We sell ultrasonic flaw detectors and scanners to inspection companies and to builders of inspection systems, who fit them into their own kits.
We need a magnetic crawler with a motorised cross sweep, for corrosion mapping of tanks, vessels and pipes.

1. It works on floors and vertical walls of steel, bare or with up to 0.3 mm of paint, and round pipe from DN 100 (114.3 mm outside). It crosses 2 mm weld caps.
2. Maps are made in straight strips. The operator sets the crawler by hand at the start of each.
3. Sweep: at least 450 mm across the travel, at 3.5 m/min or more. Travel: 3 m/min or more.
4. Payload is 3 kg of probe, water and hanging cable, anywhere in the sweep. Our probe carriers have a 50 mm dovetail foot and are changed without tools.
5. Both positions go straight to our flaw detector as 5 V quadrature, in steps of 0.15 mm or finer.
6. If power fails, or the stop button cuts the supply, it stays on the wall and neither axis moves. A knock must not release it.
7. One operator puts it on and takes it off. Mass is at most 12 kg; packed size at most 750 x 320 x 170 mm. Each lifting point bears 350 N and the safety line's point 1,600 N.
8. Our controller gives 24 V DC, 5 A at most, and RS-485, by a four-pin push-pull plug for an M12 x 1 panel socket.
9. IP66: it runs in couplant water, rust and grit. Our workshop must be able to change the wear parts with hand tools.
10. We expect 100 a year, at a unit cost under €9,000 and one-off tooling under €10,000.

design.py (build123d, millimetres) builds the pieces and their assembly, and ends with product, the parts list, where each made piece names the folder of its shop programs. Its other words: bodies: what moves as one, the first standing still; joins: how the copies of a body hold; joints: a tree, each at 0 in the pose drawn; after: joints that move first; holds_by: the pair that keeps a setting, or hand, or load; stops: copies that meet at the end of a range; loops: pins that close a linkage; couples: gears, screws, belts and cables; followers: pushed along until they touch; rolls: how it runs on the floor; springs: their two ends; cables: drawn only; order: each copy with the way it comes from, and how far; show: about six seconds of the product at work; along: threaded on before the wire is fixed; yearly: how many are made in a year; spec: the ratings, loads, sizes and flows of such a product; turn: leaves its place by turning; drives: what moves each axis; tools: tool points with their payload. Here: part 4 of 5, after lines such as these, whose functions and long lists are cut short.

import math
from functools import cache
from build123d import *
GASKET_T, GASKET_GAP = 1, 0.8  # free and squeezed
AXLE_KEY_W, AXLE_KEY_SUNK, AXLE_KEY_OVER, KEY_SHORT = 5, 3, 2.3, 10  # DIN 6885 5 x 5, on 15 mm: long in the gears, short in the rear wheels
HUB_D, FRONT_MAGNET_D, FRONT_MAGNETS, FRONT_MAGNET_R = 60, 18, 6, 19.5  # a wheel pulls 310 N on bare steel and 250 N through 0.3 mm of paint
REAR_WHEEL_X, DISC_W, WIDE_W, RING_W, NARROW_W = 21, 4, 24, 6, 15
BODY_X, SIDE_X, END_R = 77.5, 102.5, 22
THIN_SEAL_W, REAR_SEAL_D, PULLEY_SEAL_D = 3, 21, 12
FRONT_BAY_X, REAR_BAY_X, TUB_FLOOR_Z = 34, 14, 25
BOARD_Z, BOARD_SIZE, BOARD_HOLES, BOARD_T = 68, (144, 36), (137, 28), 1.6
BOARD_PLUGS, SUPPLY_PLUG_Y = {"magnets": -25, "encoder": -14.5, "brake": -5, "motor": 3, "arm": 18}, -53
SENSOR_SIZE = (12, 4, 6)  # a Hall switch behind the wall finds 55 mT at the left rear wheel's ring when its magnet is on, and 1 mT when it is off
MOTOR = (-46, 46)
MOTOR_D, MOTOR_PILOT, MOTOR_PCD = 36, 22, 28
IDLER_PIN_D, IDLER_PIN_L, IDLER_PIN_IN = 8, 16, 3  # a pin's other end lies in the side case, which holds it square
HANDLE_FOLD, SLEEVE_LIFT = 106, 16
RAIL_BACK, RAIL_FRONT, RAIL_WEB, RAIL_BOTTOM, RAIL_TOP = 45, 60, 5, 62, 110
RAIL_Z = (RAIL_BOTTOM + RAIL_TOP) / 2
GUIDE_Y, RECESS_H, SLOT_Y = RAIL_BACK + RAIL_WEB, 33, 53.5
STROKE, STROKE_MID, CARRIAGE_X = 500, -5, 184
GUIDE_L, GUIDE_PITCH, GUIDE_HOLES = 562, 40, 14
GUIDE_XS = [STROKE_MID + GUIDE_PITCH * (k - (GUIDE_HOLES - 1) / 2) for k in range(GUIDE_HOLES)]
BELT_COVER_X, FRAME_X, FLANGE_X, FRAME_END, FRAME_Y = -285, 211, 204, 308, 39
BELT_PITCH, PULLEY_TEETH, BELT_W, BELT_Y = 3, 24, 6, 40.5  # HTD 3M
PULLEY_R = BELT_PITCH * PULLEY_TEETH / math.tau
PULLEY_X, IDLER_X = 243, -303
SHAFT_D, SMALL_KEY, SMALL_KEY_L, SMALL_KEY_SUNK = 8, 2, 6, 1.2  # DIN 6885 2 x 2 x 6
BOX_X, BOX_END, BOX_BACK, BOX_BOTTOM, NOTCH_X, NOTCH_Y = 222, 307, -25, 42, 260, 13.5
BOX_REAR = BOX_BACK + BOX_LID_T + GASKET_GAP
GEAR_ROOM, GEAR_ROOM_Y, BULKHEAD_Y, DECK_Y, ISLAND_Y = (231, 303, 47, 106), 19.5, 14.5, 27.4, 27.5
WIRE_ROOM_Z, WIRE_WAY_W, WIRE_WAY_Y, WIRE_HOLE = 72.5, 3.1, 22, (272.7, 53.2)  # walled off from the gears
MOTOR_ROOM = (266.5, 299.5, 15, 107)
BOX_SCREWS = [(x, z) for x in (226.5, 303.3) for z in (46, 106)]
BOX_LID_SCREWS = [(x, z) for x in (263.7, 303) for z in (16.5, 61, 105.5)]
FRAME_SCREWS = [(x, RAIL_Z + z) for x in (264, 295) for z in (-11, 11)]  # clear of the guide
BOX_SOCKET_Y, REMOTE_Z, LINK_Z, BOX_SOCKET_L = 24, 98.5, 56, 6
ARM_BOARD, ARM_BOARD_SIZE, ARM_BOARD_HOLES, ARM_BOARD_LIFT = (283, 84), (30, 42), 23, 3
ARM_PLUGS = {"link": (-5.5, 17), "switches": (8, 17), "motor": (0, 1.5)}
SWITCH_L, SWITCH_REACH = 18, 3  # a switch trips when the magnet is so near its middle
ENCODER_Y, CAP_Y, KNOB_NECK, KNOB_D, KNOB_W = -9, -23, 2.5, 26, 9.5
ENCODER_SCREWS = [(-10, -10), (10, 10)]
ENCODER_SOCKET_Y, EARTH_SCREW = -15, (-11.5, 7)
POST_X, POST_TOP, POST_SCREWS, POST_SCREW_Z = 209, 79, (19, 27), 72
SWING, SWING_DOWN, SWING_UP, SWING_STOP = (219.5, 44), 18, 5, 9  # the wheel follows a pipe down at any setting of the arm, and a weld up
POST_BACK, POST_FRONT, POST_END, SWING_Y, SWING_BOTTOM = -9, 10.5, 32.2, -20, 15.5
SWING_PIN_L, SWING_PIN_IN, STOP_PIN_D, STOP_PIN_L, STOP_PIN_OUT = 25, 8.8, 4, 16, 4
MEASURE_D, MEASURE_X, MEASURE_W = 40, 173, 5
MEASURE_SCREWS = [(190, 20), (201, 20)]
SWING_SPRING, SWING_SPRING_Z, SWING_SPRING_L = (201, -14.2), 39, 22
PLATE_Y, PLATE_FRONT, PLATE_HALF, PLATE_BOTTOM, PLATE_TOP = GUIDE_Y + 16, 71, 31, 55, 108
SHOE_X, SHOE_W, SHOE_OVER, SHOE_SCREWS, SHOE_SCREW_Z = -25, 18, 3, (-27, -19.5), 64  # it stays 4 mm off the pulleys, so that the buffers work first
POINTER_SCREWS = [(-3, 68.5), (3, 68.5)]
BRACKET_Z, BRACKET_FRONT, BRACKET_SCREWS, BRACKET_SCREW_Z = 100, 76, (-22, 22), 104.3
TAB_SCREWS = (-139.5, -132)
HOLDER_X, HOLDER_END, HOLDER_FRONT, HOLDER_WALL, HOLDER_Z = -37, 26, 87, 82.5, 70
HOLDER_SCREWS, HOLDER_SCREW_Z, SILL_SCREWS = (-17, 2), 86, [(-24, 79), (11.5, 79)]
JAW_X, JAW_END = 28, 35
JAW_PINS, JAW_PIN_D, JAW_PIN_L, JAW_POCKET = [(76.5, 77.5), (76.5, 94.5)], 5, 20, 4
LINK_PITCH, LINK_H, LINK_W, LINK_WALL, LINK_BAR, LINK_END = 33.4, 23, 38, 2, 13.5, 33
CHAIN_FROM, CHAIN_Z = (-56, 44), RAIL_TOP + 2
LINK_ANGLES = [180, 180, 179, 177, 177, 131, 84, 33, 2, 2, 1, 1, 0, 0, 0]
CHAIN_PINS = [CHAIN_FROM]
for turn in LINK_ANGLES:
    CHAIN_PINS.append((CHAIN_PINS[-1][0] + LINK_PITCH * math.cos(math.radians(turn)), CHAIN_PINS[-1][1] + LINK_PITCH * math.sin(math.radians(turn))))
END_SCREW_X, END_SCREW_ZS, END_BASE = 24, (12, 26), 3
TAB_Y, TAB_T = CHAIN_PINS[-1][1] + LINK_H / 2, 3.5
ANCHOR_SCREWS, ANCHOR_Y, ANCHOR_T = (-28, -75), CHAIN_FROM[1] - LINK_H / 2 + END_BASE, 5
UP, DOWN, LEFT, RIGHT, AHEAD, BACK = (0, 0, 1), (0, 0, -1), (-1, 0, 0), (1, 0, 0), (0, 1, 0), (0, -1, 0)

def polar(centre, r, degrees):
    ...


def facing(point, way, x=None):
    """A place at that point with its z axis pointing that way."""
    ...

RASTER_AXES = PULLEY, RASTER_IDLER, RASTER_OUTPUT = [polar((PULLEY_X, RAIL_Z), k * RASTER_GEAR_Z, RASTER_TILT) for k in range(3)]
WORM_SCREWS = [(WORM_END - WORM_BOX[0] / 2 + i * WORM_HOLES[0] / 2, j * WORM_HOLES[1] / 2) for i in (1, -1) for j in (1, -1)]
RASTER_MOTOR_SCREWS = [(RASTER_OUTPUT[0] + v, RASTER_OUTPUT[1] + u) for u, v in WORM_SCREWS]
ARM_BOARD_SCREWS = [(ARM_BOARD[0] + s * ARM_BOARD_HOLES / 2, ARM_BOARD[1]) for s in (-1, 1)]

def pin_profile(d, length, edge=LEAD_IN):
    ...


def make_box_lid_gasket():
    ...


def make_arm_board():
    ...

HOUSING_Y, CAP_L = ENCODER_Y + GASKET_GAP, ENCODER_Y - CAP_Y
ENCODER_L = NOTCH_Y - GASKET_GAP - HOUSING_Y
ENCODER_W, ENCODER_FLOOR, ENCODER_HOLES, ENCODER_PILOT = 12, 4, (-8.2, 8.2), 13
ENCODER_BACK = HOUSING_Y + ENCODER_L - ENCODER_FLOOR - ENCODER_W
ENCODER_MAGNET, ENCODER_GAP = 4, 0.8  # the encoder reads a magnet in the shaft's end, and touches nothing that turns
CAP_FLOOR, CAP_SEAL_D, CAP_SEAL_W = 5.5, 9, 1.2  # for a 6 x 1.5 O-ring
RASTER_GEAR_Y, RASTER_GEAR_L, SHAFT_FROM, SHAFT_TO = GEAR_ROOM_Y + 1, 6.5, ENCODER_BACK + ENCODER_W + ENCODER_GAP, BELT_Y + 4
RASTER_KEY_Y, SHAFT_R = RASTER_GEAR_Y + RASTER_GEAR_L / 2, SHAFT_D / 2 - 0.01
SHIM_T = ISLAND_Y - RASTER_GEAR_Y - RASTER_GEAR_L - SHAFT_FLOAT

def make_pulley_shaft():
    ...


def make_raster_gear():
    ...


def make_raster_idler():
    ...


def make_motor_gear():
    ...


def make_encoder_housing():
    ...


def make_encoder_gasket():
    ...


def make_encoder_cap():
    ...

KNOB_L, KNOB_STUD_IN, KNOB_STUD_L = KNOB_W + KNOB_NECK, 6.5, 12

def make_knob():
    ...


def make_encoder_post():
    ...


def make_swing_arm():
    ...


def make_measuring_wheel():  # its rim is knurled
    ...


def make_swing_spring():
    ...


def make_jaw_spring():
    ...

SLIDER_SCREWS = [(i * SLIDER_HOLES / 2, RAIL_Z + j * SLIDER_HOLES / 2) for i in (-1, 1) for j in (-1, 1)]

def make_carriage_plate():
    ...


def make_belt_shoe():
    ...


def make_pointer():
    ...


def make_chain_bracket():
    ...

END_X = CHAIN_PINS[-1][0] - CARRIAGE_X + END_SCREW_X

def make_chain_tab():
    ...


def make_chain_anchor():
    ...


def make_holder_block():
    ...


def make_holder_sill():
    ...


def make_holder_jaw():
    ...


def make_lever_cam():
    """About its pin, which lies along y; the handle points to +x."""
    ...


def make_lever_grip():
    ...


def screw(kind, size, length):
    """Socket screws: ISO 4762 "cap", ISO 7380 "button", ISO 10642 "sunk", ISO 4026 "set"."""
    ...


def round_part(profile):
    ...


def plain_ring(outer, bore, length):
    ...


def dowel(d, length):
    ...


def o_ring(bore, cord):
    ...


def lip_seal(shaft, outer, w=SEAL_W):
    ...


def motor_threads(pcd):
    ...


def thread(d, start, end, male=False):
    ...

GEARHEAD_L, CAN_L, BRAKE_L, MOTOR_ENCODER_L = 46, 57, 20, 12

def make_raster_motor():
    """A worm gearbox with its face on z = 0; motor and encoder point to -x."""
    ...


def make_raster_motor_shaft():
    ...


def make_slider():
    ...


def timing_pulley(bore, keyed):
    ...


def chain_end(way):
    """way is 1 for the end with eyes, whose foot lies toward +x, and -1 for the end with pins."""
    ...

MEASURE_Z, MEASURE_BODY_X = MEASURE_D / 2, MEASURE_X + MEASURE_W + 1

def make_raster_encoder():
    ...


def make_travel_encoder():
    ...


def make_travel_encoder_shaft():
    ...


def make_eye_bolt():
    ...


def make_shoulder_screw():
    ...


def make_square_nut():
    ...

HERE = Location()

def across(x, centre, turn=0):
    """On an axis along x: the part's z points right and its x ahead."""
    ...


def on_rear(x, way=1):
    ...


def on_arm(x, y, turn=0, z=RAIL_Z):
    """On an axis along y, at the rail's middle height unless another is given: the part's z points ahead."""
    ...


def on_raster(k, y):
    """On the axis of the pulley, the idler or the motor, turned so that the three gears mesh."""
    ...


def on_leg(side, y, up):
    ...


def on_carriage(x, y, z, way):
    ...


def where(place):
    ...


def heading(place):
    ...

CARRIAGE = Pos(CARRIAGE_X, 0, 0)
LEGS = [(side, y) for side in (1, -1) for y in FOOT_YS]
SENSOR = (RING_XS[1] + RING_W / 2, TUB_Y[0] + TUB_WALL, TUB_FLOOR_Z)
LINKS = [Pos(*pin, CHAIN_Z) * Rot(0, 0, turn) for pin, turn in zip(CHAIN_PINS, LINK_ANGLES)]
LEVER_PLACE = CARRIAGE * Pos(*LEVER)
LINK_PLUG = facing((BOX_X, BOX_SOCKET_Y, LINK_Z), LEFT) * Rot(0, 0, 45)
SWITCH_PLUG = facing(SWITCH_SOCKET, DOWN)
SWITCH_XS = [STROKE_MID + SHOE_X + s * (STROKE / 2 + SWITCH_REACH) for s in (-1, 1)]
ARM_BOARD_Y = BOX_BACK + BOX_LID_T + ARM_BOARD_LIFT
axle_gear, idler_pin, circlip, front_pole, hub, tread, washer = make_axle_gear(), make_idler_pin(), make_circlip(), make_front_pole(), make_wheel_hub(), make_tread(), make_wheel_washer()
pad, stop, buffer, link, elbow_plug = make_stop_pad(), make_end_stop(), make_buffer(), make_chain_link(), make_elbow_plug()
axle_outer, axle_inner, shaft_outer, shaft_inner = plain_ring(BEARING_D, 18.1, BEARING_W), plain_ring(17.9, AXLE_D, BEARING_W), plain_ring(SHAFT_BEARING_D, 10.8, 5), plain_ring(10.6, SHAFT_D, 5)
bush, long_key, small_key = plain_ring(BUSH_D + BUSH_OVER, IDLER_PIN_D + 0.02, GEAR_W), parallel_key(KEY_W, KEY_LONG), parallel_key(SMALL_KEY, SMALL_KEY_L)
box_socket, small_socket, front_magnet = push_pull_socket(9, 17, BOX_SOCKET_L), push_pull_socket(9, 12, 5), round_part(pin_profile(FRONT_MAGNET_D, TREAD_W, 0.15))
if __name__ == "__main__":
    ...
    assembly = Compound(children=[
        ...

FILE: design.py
        facing((0, BOX_REAR + 0.1, 0), BACK) * make_box_lid_gasket(),  # Box lid gasket-1
        *[facing((x, GUIDE_Y, z), AHEAD) * screw("sunk", 3, 16) for x, z in FRAME_SCREWS],  # Frame screw
        *[facing((x, FRAME_Y, z), AHEAD) * screw("sunk", 3, 12) for x, z in BOX_SCREWS],  # Gear lid screw
        *[facing((x, BOX_BACK, z), BACK) * screw("sunk", 3, 10) for x, z in BOX_LID_SCREWS],  # Box lid screw
        facing((RASTER_OUTPUT[0], BULKHEAD_Y, RASTER_OUTPUT[1]), AHEAD, UP) * make_raster_motor(),  # Raster motor-1
        on_raster(2, BULKHEAD_Y) * make_raster_motor_shaft(),  # Raster output-1
        *[facing((x, GEAR_ROOM_Y - 3, z), AHEAD) * screw("cap", 3, 6) for x, z in RASTER_MOTOR_SCREWS],  # Raster motor screw
        on_raster(2, GEAR_ROOM_Y + 0.3) * make_motor_gear(),  # Motor gear-1
        on_raster(0, RASTER_GEAR_Y) * make_raster_gear(),  # Raster gear-1
        *[on_arm(PULLEY_X, y) * Pos(SHAFT_D / 2 - SMALL_KEY_SUNK, 0, 0) * small_key for y in (RASTER_KEY_Y, BELT_Y)],  # Small key
        on_raster(1, RASTER_GEAR_Y) * make_raster_idler(),  # Raster idler-1
        on_raster(1, GEAR_ROOM_Y - IDLER_PIN_IN) * idler_pin,  # Raster idler pin-1
        on_arm(PULLEY_X, 0) * make_pulley_shaft(),  # Pulley shaft-1
        *[on_arm(PULLEY_X, y) * shaft_outer for y in (BULKHEAD_Y, ISLAND_Y)],  # Shaft bearing outer
        *[on_arm(PULLEY_X, y) * shaft_inner for y in (BULKHEAD_Y, ISLAND_Y)],  # Shaft bearing inner
        on_arm(PULLEY_X, RASTER_GEAR_Y + RASTER_GEAR_L) * plain_ring(10, 8.05, SHIM_T),  # Shim-1
        on_arm(PULLEY_X, ISLAND_Y + 5 + THIN_SEAL_W + 0.2) * Rot(180, 0, 0) * lip_seal(SHAFT_D, PULLEY_SEAL_D, THIN_SEAL_W),  # Pulley seal-1
        on_arm(PULLEY_X, BELT_Y) * timing_pulley(SHAFT_D, True),  # Pulley-1
        on_arm(PULLEY_X, BELT_Y) * facing((SHAFT_D / 2 - SMALL_KEY_SUNK + SMALL_KEY + 5, 0, 0), RIGHT) * screw("set", 3, 5),  # Pulley screw-1
        facing((ARM_BOARD[0], ARM_BOARD_Y, ARM_BOARD[1]), AHEAD) * make_arm_board(),  # Arm board-1
        *[facing((x, ARM_BOARD_Y + BOARD_T, z), AHEAD) * screw("cap", 2, 5) for x, z in ARM_BOARD_SCREWS],  # Arm board screw
        *[facing((BOX_X, BOX_SOCKET_Y, z), LEFT) * box_socket for z in (REMOTE_Z, LINK_Z)],  # Box socket
        LINK_PLUG * elbow_plug,  # Link plug-1
        SWITCH_PLUG * small_socket,  # Switch socket-1
        SWITCH_PLUG * elbow_plug,  # Switch plug-1
        on_arm(PULLEY_X, HOUSING_Y) * make_encoder_housing(),  # Encoder housing-1
        *[on_arm(PULLEY_X, y + (GASKET_GAP - GASKET_T) / 2) * make_encoder_gasket() for y in (HOUSING_Y + ENCODER_L, ENCODER_Y)],  # Encoder gasket
        on_arm(PULLEY_X, CAP_Y) * make_encoder_cap(),  # Encoder cap-1
        on_arm(PULLEY_X, ENCODER_BACK) * make_raster_encoder(),  # Raster encoder-1
        on_arm(PULLEY_X, SHAFT_FROM) * round_part(pin_profile(ENCODER_MAGNET, ENCODER_MAGNET, 0.15)),  # Encoder magnet-1
        *[facing((PULLEY_X + u, ENCODER_BACK, RAIL_Z), BACK) * screw("cap", 2.5, 16) for u in ENCODER_HOLES],  # Raster encoder screw
        *[facing((PULLEY_X + u, CAP_Y + 4.5, RAIL_Z + v), BACK) * screw("cap", 2.5, 35) for u, v in ENCODER_SCREWS],  # Encoder screw
        Pos(PULLEY_X + EARTH_SCREW[0], EARTH_SCREW[1], RAIL_Z + 14.3) * screw("button", 3, 4),  # Screen screw-1
        facing((PULLEY_X - 14, ENCODER_SOCKET_Y, RAIL_Z), LEFT) * small_socket,  # Encoder socket-1
        on_arm(PULLEY_X, CAP_Y + CAP_SEAL_W / 2) * o_ring(6, 1.5),  # Cap seal-1
        on_arm(PULLEY_X, CAP_Y - KNOB_L) * make_knob(),  # Knob-1
        on_arm(PULLEY_X, CAP_Y - KNOB_STUD_IN + KNOB_STUD_L) * screw("set", 5, KNOB_STUD_L),  # Knob screw-1
        # ---- Travel encoder ----
        HERE * make_encoder_post(),  # Encoder post-1
        *[facing((POST_X + 5.5, y, POST_SCREW_Z), LEFT) * screw("cap", 3, 12) for y in POST_SCREWS],  # Post screw
        facing((SWING[0], POST_BACK + SWING_PIN_IN, SWING[1]), BACK) * make_shoulder_screw(),  # Swing pin-1
        facing((SWING[0], POST_BACK, SWING[1]), BACK) * plain_ring(8, 6.2, POST_BACK - SWING_Y),  # Swing spacer-1
        facing((SWING[0], SWING_Y - STOP_PIN_OUT, SWING[1] - SWING_STOP), AHEAD) * dowel(STOP_PIN_D, STOP_PIN_L),  # Swing stop-1
        HERE * make_swing_arm(),  # Swing arm-1
        Pos(*SWING_SPRING, SWING_SPRING_Z) * make_swing_spring(),  # Swing spring-1
        HERE * make_travel_encoder(),  # Travel encoder-1
        *[facing((x, SWING_Y - 4.5, z), BACK) * screw("sunk", 3, 16) for x, z in MEASURE_SCREWS],  # Travel encoder screw
        across(MEASURE_X, (0, MEASURE_Z)) * make_travel_encoder_shaft(),  # Travel encoder shaft-1
        across(MEASURE_X, (0, MEASURE_Z)) * make_measuring_wheel(),  # Measuring wheel-1
        facing((MEASURE_X, 0, MEASURE_Z), LEFT) * screw("sunk", 3, 8),  # Measuring wheel screw-1
        # ---- Carriage ----
        on_arm(CARRIAGE_X, GUIDE_Y) * make_slider(),  # Slider-1
        CARRIAGE * make_carriage_plate(),  # Carriage plate-1
        *[on_carriage(x, PLATE_FRONT, z, AHEAD) * screw("sunk", 3, 8) for x, z in SLIDER_SCREWS],  # Slider screw
        CARRIAGE * make_belt_shoe(),  # Belt shoe-1
        *[on_carriage(x, PLATE_FRONT, SHOE_SCREW_Z, AHEAD) * screw("cap", 3, 10) for x in SHOE_SCREWS],  # Shoe screw
        on_carriage(SHOE_X, SLOT_Y, RAIL_BOTTOM - 3.5, UP) * round_part(pin_profile(4, 2, 0.15)),  # Switch magnet-1
        CARRIAGE * Pos(0, 0, PLATE_TOP) * make_pointer(),  # Pointer-1
        *[on_carriage(x, y, PLATE_TOP + 1.5, UP) * screw("cap", 2, 5) for x, y in POINTER_SCREWS],  # Pointer screw
        CARRIAGE * make_chain_bracket(),  # Chain bracket-1
        *[on_carriage(x, BRACKET_FRONT, BRACKET_SCREW_Z, AHEAD) * screw("sunk", 3, 10) for x in BRACKET_SCREWS],  # Bracket screw
        CARRIAGE * make_chain_tab(),  # Chain tab-1
        *[on_carriage(x, TAB_Y + TAB_T, BRACKET_Z + 5, AHEAD) * screw("sunk", 3, 10) for x in TAB_SCREWS],  # Tab screw
        CARRIAGE * make_holder_block(),  # Holder block-1
        *[on_carriage(x, HOLDER_WALL, HOLDER_SCREW_Z, AHEAD) * screw("sunk", 4, 16) for x in HOLDER_SCREWS],  # Holder screw
        CARRIAGE * make_holder_sill(),  # Holder sill-1
        *[on_carriage(x, y, BRACKET_Z, UP) * screw("cap", 3, 35) for x, y in SILL_SCREWS],  # Sill screw
        CARRIAGE * make_holder_jaw(),  # Holder jaw-1
        *[on_carriage(JAW_END - JAW_PIN_L, *pin, RIGHT) * dowel(JAW_PIN_D, JAW_PIN_L) for pin in JAW_PINS],  # Jaw pin
        *[on_carriage(HOLDER_END - JAW_POCKET, *pin, RIGHT) * make_jaw_spring() for pin in JAW_PINS],  # Jaw spring
        LEVER_PLACE * make_eye_bolt(),  # Lever bolt-1
        LEVER_PLACE * make_lever_cam(),  # Lever cam-1
        LEVER_PLACE * facing((0, -6, 0), AHEAD) * dowel(4, 12),  # Lever pin-1
        LEVER_PLACE * make_lever_grip(),  # Lever grip-1
        # ---- Cable chain ----
        HERE * make_chain_anchor(),  # Chain anchor-1
        *[Pos(x, SLOT_Y, RAIL_TOP - 1.6) * make_square_nut() for x in ANCHOR_SCREWS],  # Slot nut
        Pos(ANCHOR_SCREWS[0], SLOT_Y, CHAIN_Z) * screw("button", 3, 6),  # Anchor screw-1
        Pos(ANCHOR_SCREWS[1], SLOT_Y, CHAIN_Z) * screw("sunk", 3, 6),  # Anchor sunk screw-1
        Pos(*CHAIN_FROM, CHAIN_Z) * Rot(0, 0, 180) * chain_end(-1),  # Fixed chain end-1
        *[facing((CHAIN_FROM[0] + END_SCREW_X, CHAIN_FROM[1] - LINK_H / 2, CHAIN_Z + z), BACK) * screw("sunk", 3, 8) for z in END_SCREW_ZS],  # Fixed end screw
        *[place * link for place in LINKS],  # Chain link
        Pos(*CHAIN_PINS[-1], CHAIN_Z) * chain_end(1),  # Moving chain end-1
        *[on_carriage(END_X, TAB_Y - END_BASE, CHAIN_Z + z, BACK) * screw("sunk", 3, 6) for z in END_SCREW_ZS],  # Moving end screw
    ])


# ======== The product ========

def made(material, finish, **more):
    return {"material": material, "finish": finish, **more}


def bought(name, material, finish, grams, **more):
    return {"bought": name, "material": material, "finish": finish, "grams": grams, **more}


def standard(name, finish="stainless steel"):
    return {"bought": name, "finish": finish}


def each(name, *numbers):
    return [f"{name}-{n}" for n in numbers]


def all_of(name, count):
    return each(name, *range(1, count + 1))


def ones(*names):
    return [f"{name}-1" for name in names]


def put(copies, way=None, travel=30, **more):
    step = {"put": [copies] if isinstance(copies, str) else copies, **more}
    return {**step, "from": list(way), "travel": travel} if way else step


def group(name, *steps):
    return {"group": name, "steps": list(steps)}


def hinge(name, on, moves, at, axis, **more):
    return {"name": name, "type": "hinge", "on": on, "moves": moves, "at": list(at), "axis": list(axis), **more}


def slide(name, on, moves, at, axis, travel, **more):
    return {"name": name, "type": "slide", "on": on, "moves": moves, "at": list(at), "axis": list(axis), "range": travel, **more}


def gears(follows, drive, teeth, driver_teeth, between):
    return {"follows": follows, "drive": drive, "ratio": -driver_teeth / teeth, "between": between}


def lead(d, body, *points):
    """Points are (place, direction), or (place, direction, body) where the lead passes to another body."""
    return {"d": d, "finish": "black rubber", "through": [[other[0] if other else body, list(p), list(way)] for p, way, *other in points]}


ALUMINIUM, PROFILE, STAINLESS, GEAR_STEEL, POLE_STEEL, NITRILE = "aluminium 6061-T6", "aluminium 6063-T6", "stainless steel 303", "case-hardening steel 16MnCr5", "mild steel S235", "rubber NBR"
LIGHT, WARM, DARK, BRIGHT = "#bdbab3 anodised aluminium", "#aaa497 anodised aluminium", "#837e74 anodised aluminium", "#e2e0dc anodised aluminium"
BLACK, MAGENTA, POLISHED = "#26262b anodised aluminium", "#c8457e anodised aluminium", "polished stainless steel"
DRIVE_MOTOR = "planetary gear motor 36 mm, high-torque gearhead with hardened gears and shaft, 24 V, 139:1, 35 rpm at 4.2 N m, 10 N m short-time, with power-off brake and encoder, leads from the rear ends"
RASTER_MOTOR = "worm gear motor 46 x 32, self-locking, 24 V, 11 W neodymium motor, 60 rpm at 0.8 N m, with Hall encoder"
GUIDE = "profile rail and carriage miniature 15, long, stainless, 562 long, 6.37 kN"
CHAIN = "cable chain 18 x 25, R40, 15 links with end brackets"
BELT_IDLER = "toothed idler HTD 3M, 24 teeth, with ball bearing, bore 8"
RASTER_ENCODER = "contactless magnetic incremental encoder 22 mm, 200 lines, 5 V, with zero button"
TRAVEL_ENCODER = "sealed incremental encoder 30 mm, 256 lines, 5 V, with push-pull socket"
PLUNGER = "ball plunger M4 x 9, slot, stainless, heavy spring, 12 to 22 N"

MADE = {
    "Housing": made(ALUMINIUM, WARM), "Cover": made(ALUMINIUM, LIGHT), "Front guard": made("PA12", "#aeaba7 paint"),
    "Right case": made(ALUMINIUM, DARK), "Left case": made(ALUMINIUM, DARK), "Right plate": made(ALUMINIUM, DARK), "Left plate": made(ALUMINIUM, DARK),
    **{name: made(NITRILE, "black rubber") for name in ("Cover gasket", "Case gasket", "Gear lid gasket", "Box lid gasket", "Encoder gasket", "Tread", "Buffer", "Keeper pad")},
    "Drive board": made("FR4", "green"), "Arm board": made("FR4", "green"),
    **{name: made(GEAR_STEEL, "hardened steel") for name in ("Pinion", "Front idler", "Rear idler", "Axle gear", "Raster gear", "Raster idler", "Motor gear")},
    **{name: made(GEAR_STEEL, "ground steel", folder="idler_pin") for name in ("Idler pin", "Raster idler pin")}, "Tether eye": made("stainless steel 316", "stainless steel"),
    **{name: made(STAINLESS, "stainless steel") for name in ("Front axle", "Rear axle", "Push rod", "Pulley shaft", "Wheel washer", "Measuring wheel")},
    "Front pole": made(POLE_STEEL, "#3c3c42 nickel"), "Wide pole": made(POLE_STEEL, "#6c6b6c nickel"), "Narrow pole": made(POLE_STEEL, "#55555e nickel"), "Keeper": made(POLE_STEEL, "nickel"),
    "Plain keeper": made(POLE_STEEL, "nickel"), "Core sleeve": made("phosphor bronze", "bronze"),
    "Front tyre": made(NITRILE, "#3c3c42 rubber"), "Wide tyre": made(NITRILE, "#55555e rubber"), "Narrow tyre": made(NITRILE, "#55555e rubber"),
    "Wheel hub": made(ALUMINIUM, BRIGHT), "Wheel disc": made(ALUMINIUM, BLACK), "Wheel ring": made(ALUMINIUM, MAGENTA),
    "Button crown": made("brass C360", "brass"), "Black button": made(ALUMINIUM, BLACK, folder="button_cap"), "Magenta button": made(ALUMINIUM, MAGENTA, folder="button_cap"),
    "Handle": made("stainless steel 304", POLISHED), **{name: made(STAINLESS, POLISHED) for name in ("Handle foot", "Lock sleeve", "Cross rod")},
    "Right cheek": made(ALUMINIUM, DARK), "Left cheek": made(ALUMINIUM, DARK), "Stop pad": made("acetal (POM)", "black plastic"), "Bridge": made(ALUMINIUM, WARM), "Saddle": made(ALUMINIUM, LIGHT),
    "Rail": made(PROFILE, LIGHT), "Belt cover": made(PROFILE, WARM), "End stop": made(ALUMINIUM, WARM), "Idler housing": made(ALUMINIUM, DARK), "Pulley frame": made(ALUMINIUM, WARM),
    **{name: made(ALUMINIUM, LIGHT) for name in ("Gear lid", "Drive box", "Box lid", "Encoder housing")},
    "Encoder cap": made(ALUMINIUM, BRIGHT), "Knob": made(ALUMINIUM, BLACK), "Encoder post": made(ALUMINIUM, DARK), "Swing arm": made(ALUMINIUM, WARM),
    "Swing spring": made("stainless steel 304", "stainless steel"), "Jaw spring": made("stainless steel 304", "stainless steel"),
    **{name: made(ALUMINIUM, BRIGHT) for name in ("Carriage plate", "Belt shoe", "Holder block", "Holder sill", "Holder jaw")}, "Pointer": made("aluminium 5052-H32", BRIGHT),
    **{name: made(ALUMINIUM, BLACK) for name in ("Chain bracket", "Chain tab", "Chain anchor")},
    "Lever cam": made("stainless steel 420", "blackened steel"), "Lever grip": made("PA12", "#3a383f plastic"),
}
# Stainless A2-70. All take medium thread lock, but for those that the user sets: collar, lock and tension screws.
SCREWS = {
    "ISO4762 M2x5": ("Arm board screw", "Pointer screw"), "ISO4762 M2x6": ("Pad screw",), "ISO4762 M2.5x16": ("Raster encoder screw",), "ISO4762 M2.5x35": ("Encoder screw",),
    "ISO4762 M3x6": ("Board screw", "Raster motor screw"), "ISO4762 M3x8": ("Guard screw",),
    "ISO4762 M3x10": ("Guide screw", "Shoe screw"), "ISO4762 M3x12": ("Tension screw", "Post screw"), "ISO4762 M3x14": ("Cover screw",), "ISO4762 M3x16": ("Ridge screw", "Rim screw"), "ISO4762 M3x35": ("Sill screw",),
    "ISO4762 M4x12": ("Mount screw", "Belt cover screw"), "ISO4762 M4x16": ("Collar screw", "Saddle screw"), "ISO4762 M4x25": ("Case screw",),
    "ISO7380 M3x4": ("Screen screw",), "ISO7380 M3x6": ("Anchor screw",), "ISO7380 M3x14": ("Stop screw",), "ISO7380 M4x8": ("Clip screw",), "ISO7380 M4x16": ("Foot screw",),
    "ISO10642 M3x6": ("Anchor sunk screw", "Moving end screw"), "ISO10642 M3x8": ("Measuring wheel screw", "Slider screw", "Fixed end screw"),
    "ISO10642 M3x10": ("Motor screw", "Box lid screw", "Bracket screw", "Tab screw"), "ISO10642 M3x12": ("Gear lid screw",),
    "ISO10642 M3x16": ("Button screw", "Travel encoder screw", "Frame screw"), "ISO10642 M3x25": ("Front pole screw",), "ISO10642 M3x40": ("Pole screw",),
    "ISO10642 M4x12": ("Wheel screw",), "ISO10642 M4x16": ("Holder screw",),
    "ISO4026 M3x5": ("Pulley screw",), "ISO4026 M3x6": ("Rod screw",), "ISO4026 M5x12": ("Knob screw",),
    "ISO2338 3x8": ("Foot dowel", "Handle pin"), "ISO2338 3x40": ("Keeper pin",), "ISO2338 4x16": ("Case dowel",),
}
BOUGHT = {
    **{name: standard(kind) for kind, names in SCREWS.items() for name in names},
    "Lock screw": standard("ISO4762 M3x10", "blackened steel"),
    # The ball bearings are stainless, with a contact seal on each side (2RS); the gear rooms are packed with grease.
    "Axle bearing outer": standard("BEARING 6802"), "Axle bearing inner": standard("BEARING 6802"), "Shaft bearing outer": standard("BEARING 688"), "Shaft bearing inner": standard("BEARING 688"),
    "Motor O-ring": standard("ORING 37x1.5", "black rubber"), "Sleeve ring": standard("ORING 7.5x1.5", "black rubber"), "Rod O-ring": standard("ORING 4x1.5", "black rubber"),
    "Cap seal": standard("ORING 6x1.5", "black rubber"), **{name: standard("ORING 51x1.5", "black rubber") for name in ("Disc O-ring", "Pole O-ring")},
    "Front magnet": standard("MAGNET 18x12", "nickel"), "Switch magnet": standard("MAGNET 4x2", "nickel"),  # all wheel magnets are N42
    "Axle seal": bought("rotary shaft seal 15 x 26 x 7, type A, nbr", "rubber", "black rubber", 5.5),
    "Waist seal": bought("rotary shaft seal 15 x 26 x 7, type A, nbr", "rubber", "black rubber", 5.5),
    **{name: bought("rotary shaft seal 15 x 21 x 3, single lip, nbr", "rubber", "black rubber", 1.3) for name in ("Rear seal", "Wheel seal")},
    "Rod seal": bought("rotary shaft seal 6 x 16 x 7, type A, nbr", "rubber", "black rubber", 2.5),
    "Pulley seal": bought("rotary shaft seal 8 x 12 x 3, single lip, nbr", "rubber", "black rubber", 0.4),
    "Circlip": bought("shaft circlip DIN 471 15 x 1, groove 14.3 x 1.1", "spring steel", "blackened spring steel", 0.7, flexible=True),
    "Gear key": bought("parallel key DIN 6885 A 5 x 5 x 16", "steel C45", "steel", 2.9),
    "Short key": bought("parallel key DIN 6885 A 5 x 5 x 10", "steel C45", "steel", 1.8), "Long key": bought("parallel key DIN 6885 A 4 x 4 x 16", "steel C45", "steel", 1.9),
    "Small key": bought("parallel key DIN 6885 A 2 x 2 x 6", "steel C45", "steel", 0.18),
    "Idler bush": bought("wrapped composite bush 8 x 10 x 6", "steel", "steel", 1.2),
    "Pinion bush": bought("wrapped composite bush 12 x 14 x 10", "steel", "steel", 3),
    "Idler washer": bought("shim ring DIN 988 8 x 14 x 1", "spring steel", "steel", 0.8), "Shim": bought("shim ring 8 x 10 x 0.3", "stainless steel", "stainless steel", 0.07),
    "Swing spacer": bought("spacer sleeve 6.2 x 8 x 11", "acetal", "black plastic", 0.3),
    "Swing pin": bought("shoulder screw 6 x 25, M5, ISO 7379, 12.9, zinc-nickel", "hardened steel", "zinc steel", 9, threads=[thread(5, (0, 0, 0), (0, 0, -9.5), True)]),
    **{name: bought(f"hardened dowel pin {size}, stainless C1, ISO 8734", "hardened stainless steel", "ground steel", grams)
       for name, size, grams in (("Swing stop", "4 m6 x 16", 1.6), ("Jaw pin", "5 m6 x 20", 3.1), ("Lever pin", "4 m6 x 12", 1.2), ("Eye pin", "4 m6 x 20", 2))},
    "Lever bolt": bought("eye bolt DIN 444 M4 x 25", "stainless steel", "stainless steel", 3.5, threads=[thread(4, (-10, 0, 0), (-25, 0, 0), True)]),
    "Slot nut": bought("square nut DIN 557 M3", "stainless steel", "stainless steel", 0.4, threads=[thread(3, (0, 0, 0), (0, 0, -2.4))]),
    "Slot strip": bought("cover strip for a 3.2 mm slot, pvc, cut to length", "PVC", "black plastic", 5.5),
    "Cable clip": bought("nylon P-clip 4 mm, 10 wide, M4, black", "PA6", "black plastic", 0.5),
    "Gland": bought("brass cable gland M8 x 1, cable 3 to 5 mm, IP68", "brass", "nickel", 7, threads=[thread(8, (0, 0, 0), (0, 0, -5), True)]),
    "Umbilical socket": bought("sealed push-pull socket M12 x 1, 4 pins, 50 V, 8 A", "brass", "chrome", 12, threads=[thread(12, (0, 0, 0), (0, 0, -10), True)]),
    "Box socket": bought("sealed push-pull socket M9 x 0.75, 9 pins, 50 V, 2 A", "brass", "chrome", 7, threads=[thread(9, (0, 0, 0), (0, 0, -BOX_SOCKET_L), True)]),
    **{name: bought("sealed push-pull socket M9 x 0.75, 4 pins, 50 V, 2 A", "brass", "chrome", 5, threads=[thread(9, (0, 0, 0), (0, 0, -5), True)]) for name in ("Encoder socket", "Switch socket")},
    "Link plug": bought("push-pull elbow plug, 9 pins, 50 V, 2 A", "brass", "chrome", 12), "Switch plug": bought("push-pull elbow plug, 4 pins, 50 V, 2 A", "brass", "chrome", 12),
    "Encoder magnet": bought("disc magnet 4 x 4, magnetised across, neodymium", "neodymium", "nickel", 0.38),
    "Rear magnet": bought("ring magnet 48 x 20 x 7, magnetised along, neodymium", "neodymium", "nickel", 78),
    "Magnet sensor": bought("potted Hall switch 12 x 4 x 6, 5 V, open collector, on above 30 mT along its length", "PA6", "black plastic", 1),
    "Plunger body": bought(PLUNGER, "stainless steel", "stainless steel", 0.67, threads=[thread(4, (0, 0, -9), (0, 0, 0), True)]), "Plunger ball": bought(PLUNGER, "hardened steel", "hardened steel", 0.06),
    "Drive gearhead": bought(DRIVE_MOTOR, "steel", "steel", 215, threads=motor_threads(MOTOR_PCD)), "Drive motor": bought(DRIVE_MOTOR, "steel", "grey zinc steel", 215),
    "Drive brake": bought(DRIVE_MOTOR, "steel", "blackened steel", 85), "Motor encoder": bought(DRIVE_MOTOR, "PA6", "black plastic", 12), "Drive output": bought(DRIVE_MOTOR, "steel C45", "steel", 11),
    "Raster motor": bought(RASTER_MOTOR, "steel", "zinc steel", 185, threads=[thread(3, (x, y, 0), (x, y, -5)) for x, y in WORM_SCREWS]), "Raster output": bought(RASTER_MOTOR, "steel C45", "steel", 8),
    "Guide": bought(GUIDE, "bearing steel", "ground steel", 595),
    "Slider": bought(GUIDE, "bearing steel", "ground steel", 92, threads=[thread(3, (x, z - RAIL_Z, 16), (x, z - RAIL_Z, 12)) for x, z in SLIDER_SCREWS]),
    "Belt": bought("timing belt HTD 3M, 6 wide, joined endless to length, 1164 long, 388 teeth", "rubber", "black rubber", 17, flexible=True),
    "Pulley": bought("timing pulley HTD 3M, 24 teeth, 6 mm belt, hubless, bore 8 with keyway", "aluminium 6061", "aluminium", 8, threads=[thread(3, (5, 0, 0), (11, 0, 0))]),
    "Belt idler": bought(BELT_IDLER, "aluminium 6061", "aluminium", 9), "Belt idler sleeve": bought(BELT_IDLER, "bearing steel", "steel", 2.5),
    "Raster encoder": bought(RASTER_ENCODER, "aluminium", "aluminium", 11),
    "Travel encoder": bought(TRAVEL_ENCODER, "aluminium", WARM, 55, threads=[thread(3, (x, -13, z), (x, -7, z)) for x, z in MEASURE_SCREWS]),
    "Travel encoder shaft": bought(TRAVEL_ENCODER, "stainless steel", "stainless steel", 1.9, threads=[thread(3, (0, 0, 2.2), (0, 0, 9.7))]),
    "End switch": bought("Hall switch for a 3.2 mm slot, 5 V, open collector", "PA6", "black plastic", 2),
    "Chain link": bought(CHAIN, "PA6-GF30", "#2e2e33 plastic", 9), "Fixed chain end": bought(CHAIN, "PA6-GF30", "#2e2e33 plastic", 10),
    "Moving chain end": bought(CHAIN, "PA6-GF30", "#2e2e33 plastic", 10),
}

CHAIN_COUNT = len(LINK_ANGLES)
HANDS, BUTTON_CAPS = ("right", "left"), ("Black button-1", "Magenta button-1")
LEG_WAYS = [heading(on_leg(s, y, 0)) for s, y in LEGS]
PIN_WAY, PLUNGER_WAY = (heading(on_rear(0) * facing((0, 0, 0), way)) for way in (AHEAD, LEFT))
KEY_WAY = [-v for v in PLUNGER_WAY]
RASTER_RANGE = [STROKE_MID + s * STROKE / 2 - CARRIAGE_X for s in (-1, 1)]


def built(name, way, travel, *steps):
    """What is put together aside, and then comes in as one."""
    return [group(name, *steps), put(f"@{name}", way, travel)]


def shod(kind, n):
    """A pole with its tyre, which is wrapped round it and vulcanised."""
    return [put(f"{kind} pole-{n}"), put(f"{kind} tyre-{n}", in_place="wound")]


def core_steps(n, outward):
    """Magnet and keepers of one rear wheel are bonded on their sleeve in a screw press, then pinned to the push rod."""
    return [*built(f"core {n}", outward, 110, put(f"Keeper-{n}"), put(f"Core sleeve-{n}", RIGHT), put(f"Rear magnet-{n}", RIGHT), put(f"Plain keeper-{n}", RIGHT)),
            put(f"Keeper pin-{n}", PIN_WAY, 50), put([f"Plunger body-{n}", f"Plunger ball-{n}"], PLUNGER_WAY, 20)]


def disc_steps(n):
    return built(f"wheel disc {n}", LEFT, 150, put(f"Wheel disc-{n}"), put(f"Keeper pad-{2 * n - 1}", RIGHT, 15), put(f"Wheel seal-{2 * n - 1}", LEFT, 15), put(f"Disc O-ring-{n}", in_place="opened"))


def ring_steps(n, outward):
    return built(f"wheel ring {n}", outward, 110, put(f"Wheel ring-{n}"), put(f"Pole O-ring-{2 * n - 1}", LEFT, 10), put(f"Pole O-ring-{2 * n}", RIGHT, 10))


def narrow_pole_steps(n, outward):
    return built(f"narrow pole {n}", outward, 115, *shod("Narrow", n), put(f"Keeper pad-{2 * n}", LEFT, 15), put(f"Wheel seal-{2 * n}", RIGHT, 15))


def plate_steps(n, outward, inward):
    """Bearings and seals into one bearing plate."""
    return [*(put(bearing("Axle", k), outward, 20) for k in (2 * n - 1, 2 * n)), put([f"Waist seal-{n}", f"Rear seal-{n}"], inward, 15)]


def front_magnets(n):
    return all_of("Front magnet", n * FRONT_MAGNETS)[-FRONT_MAGNETS:]


def side_steps(n, hand, outward):
    """Side case, button, front wheel and handle of one side."""
    pair = (2 * n - 1, 2 * n)
    up_leg = LEG_WAYS[pair[0] - 1]
    down_leg, lifted = [-v for v in up_leg], [SLEEVE_LIFT * v for v in up_leg]
    return [
        put(each("Case dowel", *pair), outward, 20),
        group(f"{hand} case", put(f"{hand.title()} case-1"), put([f"Axle seal-{n}", f"Rod seal-{n}"], outward, 30), put(each("Foot dowel", *pair), UP, 15),
              put(f"Case gasket-{n}", [-v for v in outward]), *[put("Pinion bush-1", LEFT)] * (hand == "right")),
        put(f"@{hand} case", outward, 70), *(put(each(name, *range(4 * n - 3, 4 * n + 1)), outward, 40) for name in ("Case screw", "Rim screw")),
        put(f"Button crown-{n}", outward), put(BUTTON_CAPS[n - 1], outward), put(f"Button screw-{n}", outward),
        group(f"{hand} front wheel", *shod("Front", pair[0]), put(f"Wheel hub-{n}", outward), put(front_magnets(n), outward), put(f"Tread-{n}", outward),
              *built(f"{hand} outer pole", outward, 30, *shod("Front", pair[1])), put(each("Front pole screw", 3 * n - 2, 3 * n - 1, 3 * n), outward)),
        put(f"Long key-{n}", AHEAD, 10), put(f"@{hand} front wheel", outward), put(f"Wheel washer-{n}", outward), put(f"Wheel screw-{n}", outward),
        group(f"{hand} handle", put(f"Handle-{n}"), put(each("Sleeve ring", *pair), down_leg, 25), put(each("Lock sleeve", *pair), down_leg, 25), put(each("Handle foot", *pair), down_leg, 25),
              *(put(f"Handle pin-{k}", way, 15, aside={f"Lock sleeve-{k}": lifted, f"Sleeve ring-{k}": lifted}) for k, way in zip(pair, (AHEAD, BACK)))),
        put(f"@{hand} handle", UP), put(each("Foot screw", *pair), UP, 25),
    ]


def sunk_key(copy, outward, along):
    """A key that drops into its seat inside a bore."""
    return put(copy, path=[[(AXLE_KEY_SUNK + 0.1) * v for v in outward], [70 * v for v in along]])


def bushed(gear, n, way):
    return [group(gear.lower(), put(f"{gear}-1"), put(f"Idler bush-{n}", way, 15)), put(f"@{gear.lower()}", way)]


def bearing(kind, n):
    return [f"{kind} bearing outer-{n}", f"{kind} bearing inner-{n}"]


DRIVE_UNIT_STEPS = [
    put("Rear axle-1"), put("Push rod-1", LEFT, 240), put(all_of("Rod O-ring", 2), in_place="opened"),  # each ring goes on with its groove pushed out of the axle's end
    # The wheels' seals go on over a thin sleeve. The left wheel's narrow pole is pushed past its place while its key goes in.
    put("Circlip-5", RIGHT, 95), *core_steps(1, RIGHT), put("Circlip-6", RIGHT, 65), *disc_steps(1), *built("wide pole 1", RIGHT, 110, *shod("Wide", 1)), *ring_steps(1, RIGHT),
    put("Short key-1", KEY_WAY, 10), *narrow_pole_steps(1, RIGHT), put(each("Pole screw", 1, 2, 3), LEFT, 45),
    *narrow_pole_steps(2, LEFT), put("Short key-2", KEY_WAY, 10, aside={copy: [NARROW_W, 0, 0] for copy in ("Narrow pole-2", "Narrow tyre-2", "Keeper pad-4", "Wheel seal-4")}),
    put("Circlip-8", LEFT, 115), *core_steps(2, LEFT), put("Circlip-7", LEFT, 85), *ring_steps(2, LEFT), *built("wide pole 2", LEFT, 110, *shod("Wide", 2)), *disc_steps(2),
    put(each("Pole screw", 4, 5, 6), LEFT, 70),
    group("left plate", put("Left plate-1"), *plate_steps(2, LEFT, RIGHT)), put("@left plate", LEFT, 80), put("Circlip-4", LEFT, 60),
    group("cheeks", put("Cross rod-1"), put("Right cheek-1", RIGHT), put("Left cheek-1", LEFT), put(all_of("Rod screw", 2), BACK, 15), put(all_of("Stop pad", 2), UP), put(all_of("Pad screw", 4), UP)),
    put("@cheeks", RIGHT, 220), put("Front axle-1", RIGHT, 280), put("Circlip-3", LEFT, 70),
    group("housing", put("Housing-1"), put("Magnet sensor-1", UP, 60), put("Umbilical socket-1", BACK), put("Tether eye-1", BACK), put("Eye pin-1", LEFT, 70), put("Motor O-ring-1", RIGHT)),
    put("@housing", UP, 90), put("Gland-1", AHEAD, 50), put("Front guard-1", AHEAD, 50), put(all_of("Guard screw", 2), AHEAD, 50),
    *side_steps(2, "left", LEFT),
    group("right plate", put("Right plate-1"), *plate_steps(1, RIGHT, LEFT), put(all_of("Idler pin", 2), RIGHT, 20),
          put(ones("Drive gearhead", "Drive motor", "Drive brake", "Motor encoder", "Drive output"), LEFT, 50), put(all_of("Motor screw", 4), RIGHT, 20),
          put("Pinion-1", RIGHT), put(all_of("Idler washer", 2), RIGHT)),
    put("@right plate", RIGHT, 220), sunk_key("Gear key-1", AHEAD, RIGHT), sunk_key("Gear key-2", KEY_WAY, RIGHT),
    put(all_of("Axle gear", 2), RIGHT, 70), put(each("Circlip", 1, 2), RIGHT, 60), *bushed("Front idler", 1, RIGHT), *bushed("Rear idler", 2, RIGHT),
    *side_steps(1, "right", RIGHT), put(all_of("Collar screw", 2), UP, 50), put("Cable clip-1", AHEAD), put("Clip screw-1", AHEAD),
    # The motor's leads go in ahead of it, inside its own diameter. All six plugs go into the board before the cover is closed.
    put("Drive board-1", UP), put(all_of("Board screw", 4), UP), put("Cover gasket-1", UP), put("Cover-1", UP), put(all_of("Cover screw", 4), DOWN, 50), put("Ridge screw-1", UP),
]
DRIVE_BOX_STEPS = [
    put("Drive box-1"), put(bearing("Shaft", 1), AHEAD), put("Raster idler pin-1", AHEAD), put(all_of("Box socket", 2), LEFT), put("Switch socket-1", DOWN),
    put(ones("Raster motor", "Raster output"), BACK, 60), put(all_of("Raster motor screw", 4), AHEAD),
    group("pulley shaft", put("Pulley shaft-1"), put("Small key-1", RIGHT, 10), put("Encoder magnet-1", BACK, 10)), put("@pulley shaft", AHEAD, 50),
    put(ones("Raster gear", "Motor gear"), AHEAD), *bushed("Raster idler", 3, AHEAD), put("Shim-1", AHEAD),
    put("Gear lid gasket-1", AHEAD), group("gear lid", put("Gear lid-1"), put(bearing("Shaft", 2), BACK), put("Pulley seal-1", AHEAD)), put("@gear lid", AHEAD), put(all_of("Gear lid screw", 4), AHEAD),
    put("Small key-2", RIGHT, 5), put("Pulley-1", AHEAD), put("Pulley screw-1", RIGHT, 8),
    group("box lid", put("Box lid-1"), put("Box lid gasket-1", AHEAD), put("Arm board-1", AHEAD), put(all_of("Arm board screw", 2), AHEAD)), put("@box lid", BACK), put(all_of("Box lid screw", 6), BACK),
    group("raster encoder", put("Encoder housing-1"), put("Raster encoder-1", BACK), put(all_of("Raster encoder screw", 2), BACK), put("Screen screw-1", UP), put("Encoder gasket-1", AHEAD)),
    put("@raster encoder", BACK, 60), put("Encoder gasket-2", BACK),
    group("encoder cap", put("Encoder cap-1"), put("Encoder socket-1", LEFT), put("Cap seal-1", BACK)), put("@encoder cap", BACK), put(all_of("Encoder screw", 2), BACK, 50),
    group("knob", put("Knob-1"), put("Knob screw-1", AHEAD)), put("@knob", BACK),
    put("Encoder post-1", LEFT), put(all_of("Post screw", 2), LEFT), put("Swing stop-1", BACK), put("Swing spring-1", DOWN),
    group("swing arm", put("Swing arm-1"), put(ones("Travel encoder", "Travel encoder shaft"), AHEAD), put(all_of("Travel encoder screw", 2), BACK), put("Measuring wheel-1", LEFT),
          put("Measuring wheel screw-1", LEFT)),
    put("Swing spacer-1", BACK), put("@swing arm", BACK, 60), put("Swing pin-1", BACK),
]
UNDER_SLIDER = [k + 1 for k, x in enumerate(GUIDE_XS) if abs(x - CARRIAGE_X) < 35]

ARM_STEPS = [
    # The slack belt is looped over the pulley, and the loose idler is laid into its other end, both in the open. Frame and idler housing then go over the seated belt, and the rail shuts them.
    group("drive box", *DRIVE_BOX_STEPS), put("@drive box"), put("Belt-1", AHEAD), put("Pulley frame-1", AHEAD), put("Belt shoe-1", BACK, 40), put("Switch magnet-1", UP, 8),
    put("Belt cover-1", path=[[-8, 0, 0], [0, -13, 0], [0, 0, 60]]), put(ones("Belt idler", "Belt idler sleeve"), AHEAD), put("Idler housing-1", BACK), put("Rail-1", UP, 60),
    put(all_of("Frame screw", 4), AHEAD), put(all_of("Belt cover screw", 5), BACK), put(all_of("Tension screw", 2), BACK),
    put("End switch-1", DOWN), put("Slot strip-1", RIGHT, 600), put("End switch-2", DOWN), put("Switch plug-1", DOWN, 6),
    put(ones("Guide", "Slider"), AHEAD), put([f"Guide screw-{k}" for k in range(1, GUIDE_HOLES + 1) if k not in UNDER_SLIDER], AHEAD),
    put(each("Guide screw", *UNDER_SLIDER), AHEAD, aside={"Slider-1": [-100, 0, 0]}),
    put(all_of("End stop", 2), AHEAD), put(all_of("Stop screw", 4), AHEAD), put(all_of("Buffer", 2), AHEAD),
    put("Carriage plate-1", AHEAD), put(all_of("Slider screw", 4), AHEAD), put(all_of("Shoe screw", 2), AHEAD), put("Pointer-1", UP), put(all_of("Pointer screw", 2), UP),
    put("Chain bracket-1", UP), put(all_of("Bracket screw", 2), AHEAD), put("Chain tab-1", AHEAD), put(all_of("Tab screw", 2), AHEAD),
    group("holder", put("Holder block-1"), put("Holder sill-1", DOWN), put(all_of("Sill screw", 2), UP, 50), put(all_of("Jaw pin", 2), RIGHT), put(all_of("Jaw spring", 2), RIGHT, 40), put("Holder jaw-1", RIGHT),
          put("Lever bolt-1", RIGHT, 40), put("Lever cam-1", RIGHT), put("Lever pin-1", AHEAD), put("Lever grip-1", RIGHT)),
    put("@holder", AHEAD), put(all_of("Holder screw", 2), AHEAD),
    put("Slot nut-1", LEFT, 330), put("Slot nut-2", LEFT, 280), put("Chain anchor-1", UP), put(ones("Anchor screw", "Anchor sunk screw"), UP, 45),
    group("chain", put("Fixed chain end-1"), *(put(copy, in_place="opened") for copy in (*all_of("Chain link", CHAIN_COUNT), "Moving chain end-1"))),
    put("@chain", path=[[-25, 0, 0], [0, 0, 60]]), put(all_of("Fixed end screw", 2), BACK), put(all_of("Moving end screw", 2), BACK),
    put("Saddle-1", BACK), put(all_of("Mount screw", 4), BACK), put("Bridge-1", DOWN), put(all_of("Saddle screw", 2), UP, 50),
]
ORDER = [*DRIVE_UNIT_STEPS, group("arm", *ARM_STEPS), put("@arm", UP, 120), put("Lock screw-1", LEFT, 20), put("Lock screw-2", RIGHT, 20), put("Link plug-1", LEFT, 6)]


def copies_in(steps):
    return [copy for step in steps for copy in (copies_in(step["steps"]) if "group" in step else step["put"]) if copy[0] != "@"]


MOVING = {
    "front axle": ["Front axle-1", "Axle gear-1", "Gear key-1", *each("Circlip", 1, 3), *each("Axle bearing inner", 1, 3), *all_of("Front pole", 4), *all_of("Front tyre", 4), *all_of("Front pole screw", 6),
                   *all_of("Front magnet", 2 * FRONT_MAGNETS), *(c for name in ("Long key", "Wheel hub", "Tread", "Wheel washer", "Wheel screw") for c in all_of(name, 2))],
    "rear axle": ["Rear axle-1", "Axle gear-2", "Gear key-2", *each("Circlip", 2, 4, 5, 6, 7, 8), *each("Axle bearing inner", 2, 4), *all_of("Pole screw", 6),
                  *(c for name in ("Keeper pad", "Wheel seal", "Pole O-ring") for c in all_of(name, 4)),
                  *(c for name in ("Short key", "Wheel disc", "Disc O-ring", "Wide pole", "Wide tyre", "Wheel ring", "Narrow pole", "Narrow tyre") for c in all_of(name, 2))],
    "tether eye": ["Tether eye-1"],
    "drive motor": ones("Drive output", "Pinion"), "front idler": ["Front idler-1", "Idler bush-1"], "rear idler": ["Rear idler-1", "Idler bush-2"],
    "release": ["Push rod-1", *BUTTON_CAPS, *(c for name in ("Keeper", "Plain keeper", "Core sleeve", "Rear magnet", "Keeper pin", "Plunger body", "Rod O-ring", "Button crown", "Button screw") for c in all_of(name, 2))],
    **{f"{hand} detent": [f"Plunger ball-{k + 1}"] for k, hand in enumerate(HANDS)},
    **{f"{hand} handle": [f"Handle-{k + 1}"] for k, hand in enumerate(HANDS)},
    **{f"sleeve {k}": [f"Lock sleeve-{k}", f"Sleeve ring-{k}"] for k in range(1, 5)},
    "raster motor": ones("Raster output", "Motor gear"), "raster idler": ["Raster idler-1", "Idler bush-3"],
    "pulley": [*ones("Pulley shaft", "Raster gear", "Shim", "Pulley", "Pulley screw", "Encoder magnet"), *all_of("Small key", 2), *all_of("Shaft bearing inner", 2)],
    "belt idler": ["Belt idler-1"],
    "swing arm": [*ones("Swing arm", "Travel encoder"), *all_of("Travel encoder screw", 2)], "measuring wheel": ones("Travel encoder shaft", "Measuring wheel", "Measuring wheel screw"),
    "carriage": [*ones("Slider", "Carriage plate", "Belt shoe", "Switch magnet", "Pointer", "Chain bracket", "Chain tab", "Holder block", "Holder sill", "Lever bolt", "Moving chain end"), *all_of("Jaw pin", 2), *all_of("Jaw spring", 2),
                 *all_of("Slider screw", 4), *(c for name in ("Shoe", "Pointer", "Bracket", "Tab", "Holder", "Sill", "Moving end") for c in all_of(f"{name} screw", 2))],
    "jaw": ["Holder jaw-1"], "lever": ones("Lever cam", "Lever pin", "Lever grip"),
    **{f"link {k}": [f"Chain link-{k}"] for k in range(1, CHAIN_COUNT + 1)},
}
ARM_BODY = [*ones("Right cheek", "Left cheek", "Cross rod", "Link plug", "Cable clip", "Clip screw"), *all_of("Pad screw", 4), *(c for name in ("Rod screw", "Collar screw", "Stop pad", "Lock screw") for c in all_of(name, 2)),
            *(c for c in copies_in(ARM_STEPS) if not any(c in body for body in MOVING.values()))]
LEVER_AT = where(LEVER_PLACE)
PLUG_Z, BOARD_EDGE = BOARD_Z + BOARD_T + 3, MOTOR[0] + BOARD_SIZE[1] / 2


def bends(angles):
    return [angle - before for before, angle in zip([180, *angles], angles)]


def sweep_to(k):
    """The carriage goes left by two chain pitches for each link that rolls over onto the rail."""
    rolled = bends([180] * k + LINK_ANGLES[:CHAIN_COUNT - k])
    links = {f"link {n}": now - drawn for n, (now, drawn) in enumerate(zip(rolled, bends(LINK_ANGLES)), 1) if n >= 6}
    return {"move": {"raster motor": round(math.degrees(2 * k * LINK_PITCH / PULLEY_R)), **links}, "seconds": 0.45, "steady": True}


def to_drive_board(plug, aside=0):
    """A lead's last stretch: up through the front bay and back into its plug."""
    x = BOARD_PLUGS[plug] + aside
    return [((x, BOARD_EDGE + 4, PLUG_Z - 12), AHEAD), ((x, BOARD_EDGE + 10, PLUG_Z - 6), UP), ((x, BOARD_EDGE + 4, PLUG_Z), BACK), ((x, BOARD_EDGE - 2, PLUG_Z), BACK)]


def to_arm_board(plug):
    """A lead's last stretch: up along the arm board, into its plug."""
    (x, z), (u, v) = ARM_BOARD, ARM_PLUGS[plug]
    return [((x + u, ARM_BOARD_Y + BOARD_T + 2.2, z - v - below), UP) for below in (5, 2)]


def past_raster_motor(z):
    """From the wires' room through the bulkhead, and back between the motor and the wall."""
    return [((MOTOR_ROOM[0] + 2, y, z), BACK) for y in (BULKHEAD_Y + 1, -4)]


def from_drive_motor(x, r, degrees, turn):
    """A lead leaves an end face of the drive motor, and turns back outward by so much."""
    return [((x, *polar(MOTOR, r, degrees)), LEFT), ((x - turn / 2, *polar(MOTOR, r + turn / 2, degrees)), (0, *polar((0, 0), 1, degrees))), ((x, *polar(MOTOR, r + turn, degrees)), RIGHT)]


def switch_leads(x, lane, side):
    """Supply, ground and signal of an end switch: along the rail's lower slot, then in one sleeve with the other switch's to the plug under the box."""
    leads = []
    for k in (-1, 0, 1):
        z, off = RAIL_BOTTOM + 3.3 + 0.82 * k, 0.82 * k
        run = [((at, SLOT_Y + lane, z), RIGHT) for at in (x + 25, SWITCH_XS[1] + 28)]
        leads.append(lead(0.8, "arm", ((x + SWITCH_L / 2, SLOT_Y, z), RIGHT), *run, ((268, SLOT_Y + 0.45 * side, z), RIGHT), ((278 + off, SLOT_Y + 0.45 * side, RAIL_BOTTOM - 6), DOWN),
                          ((274 + off, 38, 35 - 0.45 * side), BACK), (where(SWITCH_PLUG * Pos(13, off, 11.5 + 0.45 * side)), LEFT)))
    return leads


def sensor_lead(k):
    """Supply, ground or signal of the magnet sensor: along the tub's floor under the motor, and up its front wall."""
    x = BOARD_PLUGS["magnets"] - 2 + k
    return lead(0.8, "frame", ((SENSOR[0] + SENSOR_SIZE[0] / 2, SENSOR[1] + 2 - k, TUB_FLOOR_Z + 2), RIGHT), *(((x, y, TUB_FLOOR_Z + 1.5), AHEAD) for y in (SENSOR[1] + 8, BOARD_EDGE - 8)),
                ((x, BOARD_EDGE - 1, 36), UP), ((x, BOARD_EDGE - 0.5, 44), UP), ((x + 1, BOARD_EDGE + 10, 55), UP), *to_drive_board("magnets", 2 * k)[1:])


CAN_END_X = BODY_X - GEARHEAD_L - CAN_L
WAY_X, WAY_Z = GEAR_ROOM[1] - WIRE_WAY_W / 2, GEAR_ROOM[3] - WIRE_WAY_W / 2

product = {
    "name": "Two-axis magnetic crawler for corrosion mapping",
    "yearly": 100,
    "pieces": {**{name: {"folder": name.lower().replace(" ", "_"), **piece} for name, piece in MADE.items()}, **BOUGHT},
    "bodies": {"frame": ["Housing-1"], "arm": ARM_BODY, **MOVING},
    "joins": [
        *([f"Axle bearing outer-{k}", plate, "press"] for k, plate in enumerate(ones("Right plate", "Right plate", "Left plate", "Left plate"), 1)),
        *([f"{seal} seal-{k}", f"{hand.title()} {seat}-1", "press"] for k, hand in enumerate(HANDS, 1) for seal, seat in (("Waist", "plate"), ("Rear", "plate"), ("Axle", "case"), ("Rod", "case"))),
        *([f"Idler pin-{k}", "Right plate-1", "press"] for k in (1, 2)), ["Raster idler pin-1", "Drive box-1", "press"], ["Pinion bush-1", "Right case-1", "press"],
        *([f"Idler bush-{k}", gear, "press"] for k, gear in enumerate(ones("Front idler", "Rear idler", "Raster idler"), 1)),
        *([magnet, f"Front pole-{2 * k - 1}", "magnet"] for k in (1, 2) for magnet in front_magnets(k)), *([f"Tread-{k}", f"Wheel hub-{k}", "glue"] for k in (1, 2)),
        *([f"{kind} tyre-{k}", f"{kind} pole-{k}", "glue"] for kind, count in (("Front", 4), ("Wide", 2), ("Narrow", 2)) for k in range(1, count + 1)),
        *([f"{name}-{k}", f"Rear magnet-{k}", "glue"] for name in ("Keeper", "Plain keeper", "Core sleeve") for k in (1, 2)), *([f"Keeper pin-{k}", f"Keeper-{k}", "press"] for k in (1, 2)),
        *([f"{name}-{k}", wall, join] for k, wall in enumerate(("Wheel disc-1", "Narrow pole-1", "Wheel disc-2", "Narrow pole-2"), 1) for name, join in (("Keeper pad", "glue"), ("Wheel seal", "press"))),
        ["Magnet sensor-1", "Housing-1", "glue"],
        *([pin, "Housing-1", "press"] for pin in (*all_of("Case dowel", 4), "Eye pin-1")),
        *([f"Foot dowel-{k}", case, "press"] for k, case in enumerate(ones("Right case", "Right case", "Left case", "Left case"), 1)),
        *([f"Handle pin-{k}", f"Handle foot-{k}", "press"] for k in range(1, 5)),
        ["Shaft bearing outer-1", "Drive box-1", "press"], ["Shaft bearing outer-2", "Gear lid-1", "press"],
        ["Pulley seal-1", "Gear lid-1", "press"], ["Encoder magnet-1", "Pulley shaft-1", "glue"],
        *([f"Buffer-{k}", f"End stop-{k}", "glue"] for k in (1, 2)), ["Switch magnet-1", "Belt shoe-1", "glue"],
        *([f"End switch-{k}", "Rail-1", "glue"] for k in (1, 2)),
        ["Swing stop-1", "Encoder post-1", "press"], *([pin, "Holder block-1", "press"] for pin in all_of("Jaw pin", 2)), ["Lever pin-1", "Lever cam-1", "press"], ["Lever grip-1", "Lever cam-1", "glue"],
        ["Link plug-1", "Box socket-2", "press"], ["Switch plug-1", "Switch socket-1", "press"],
    ],
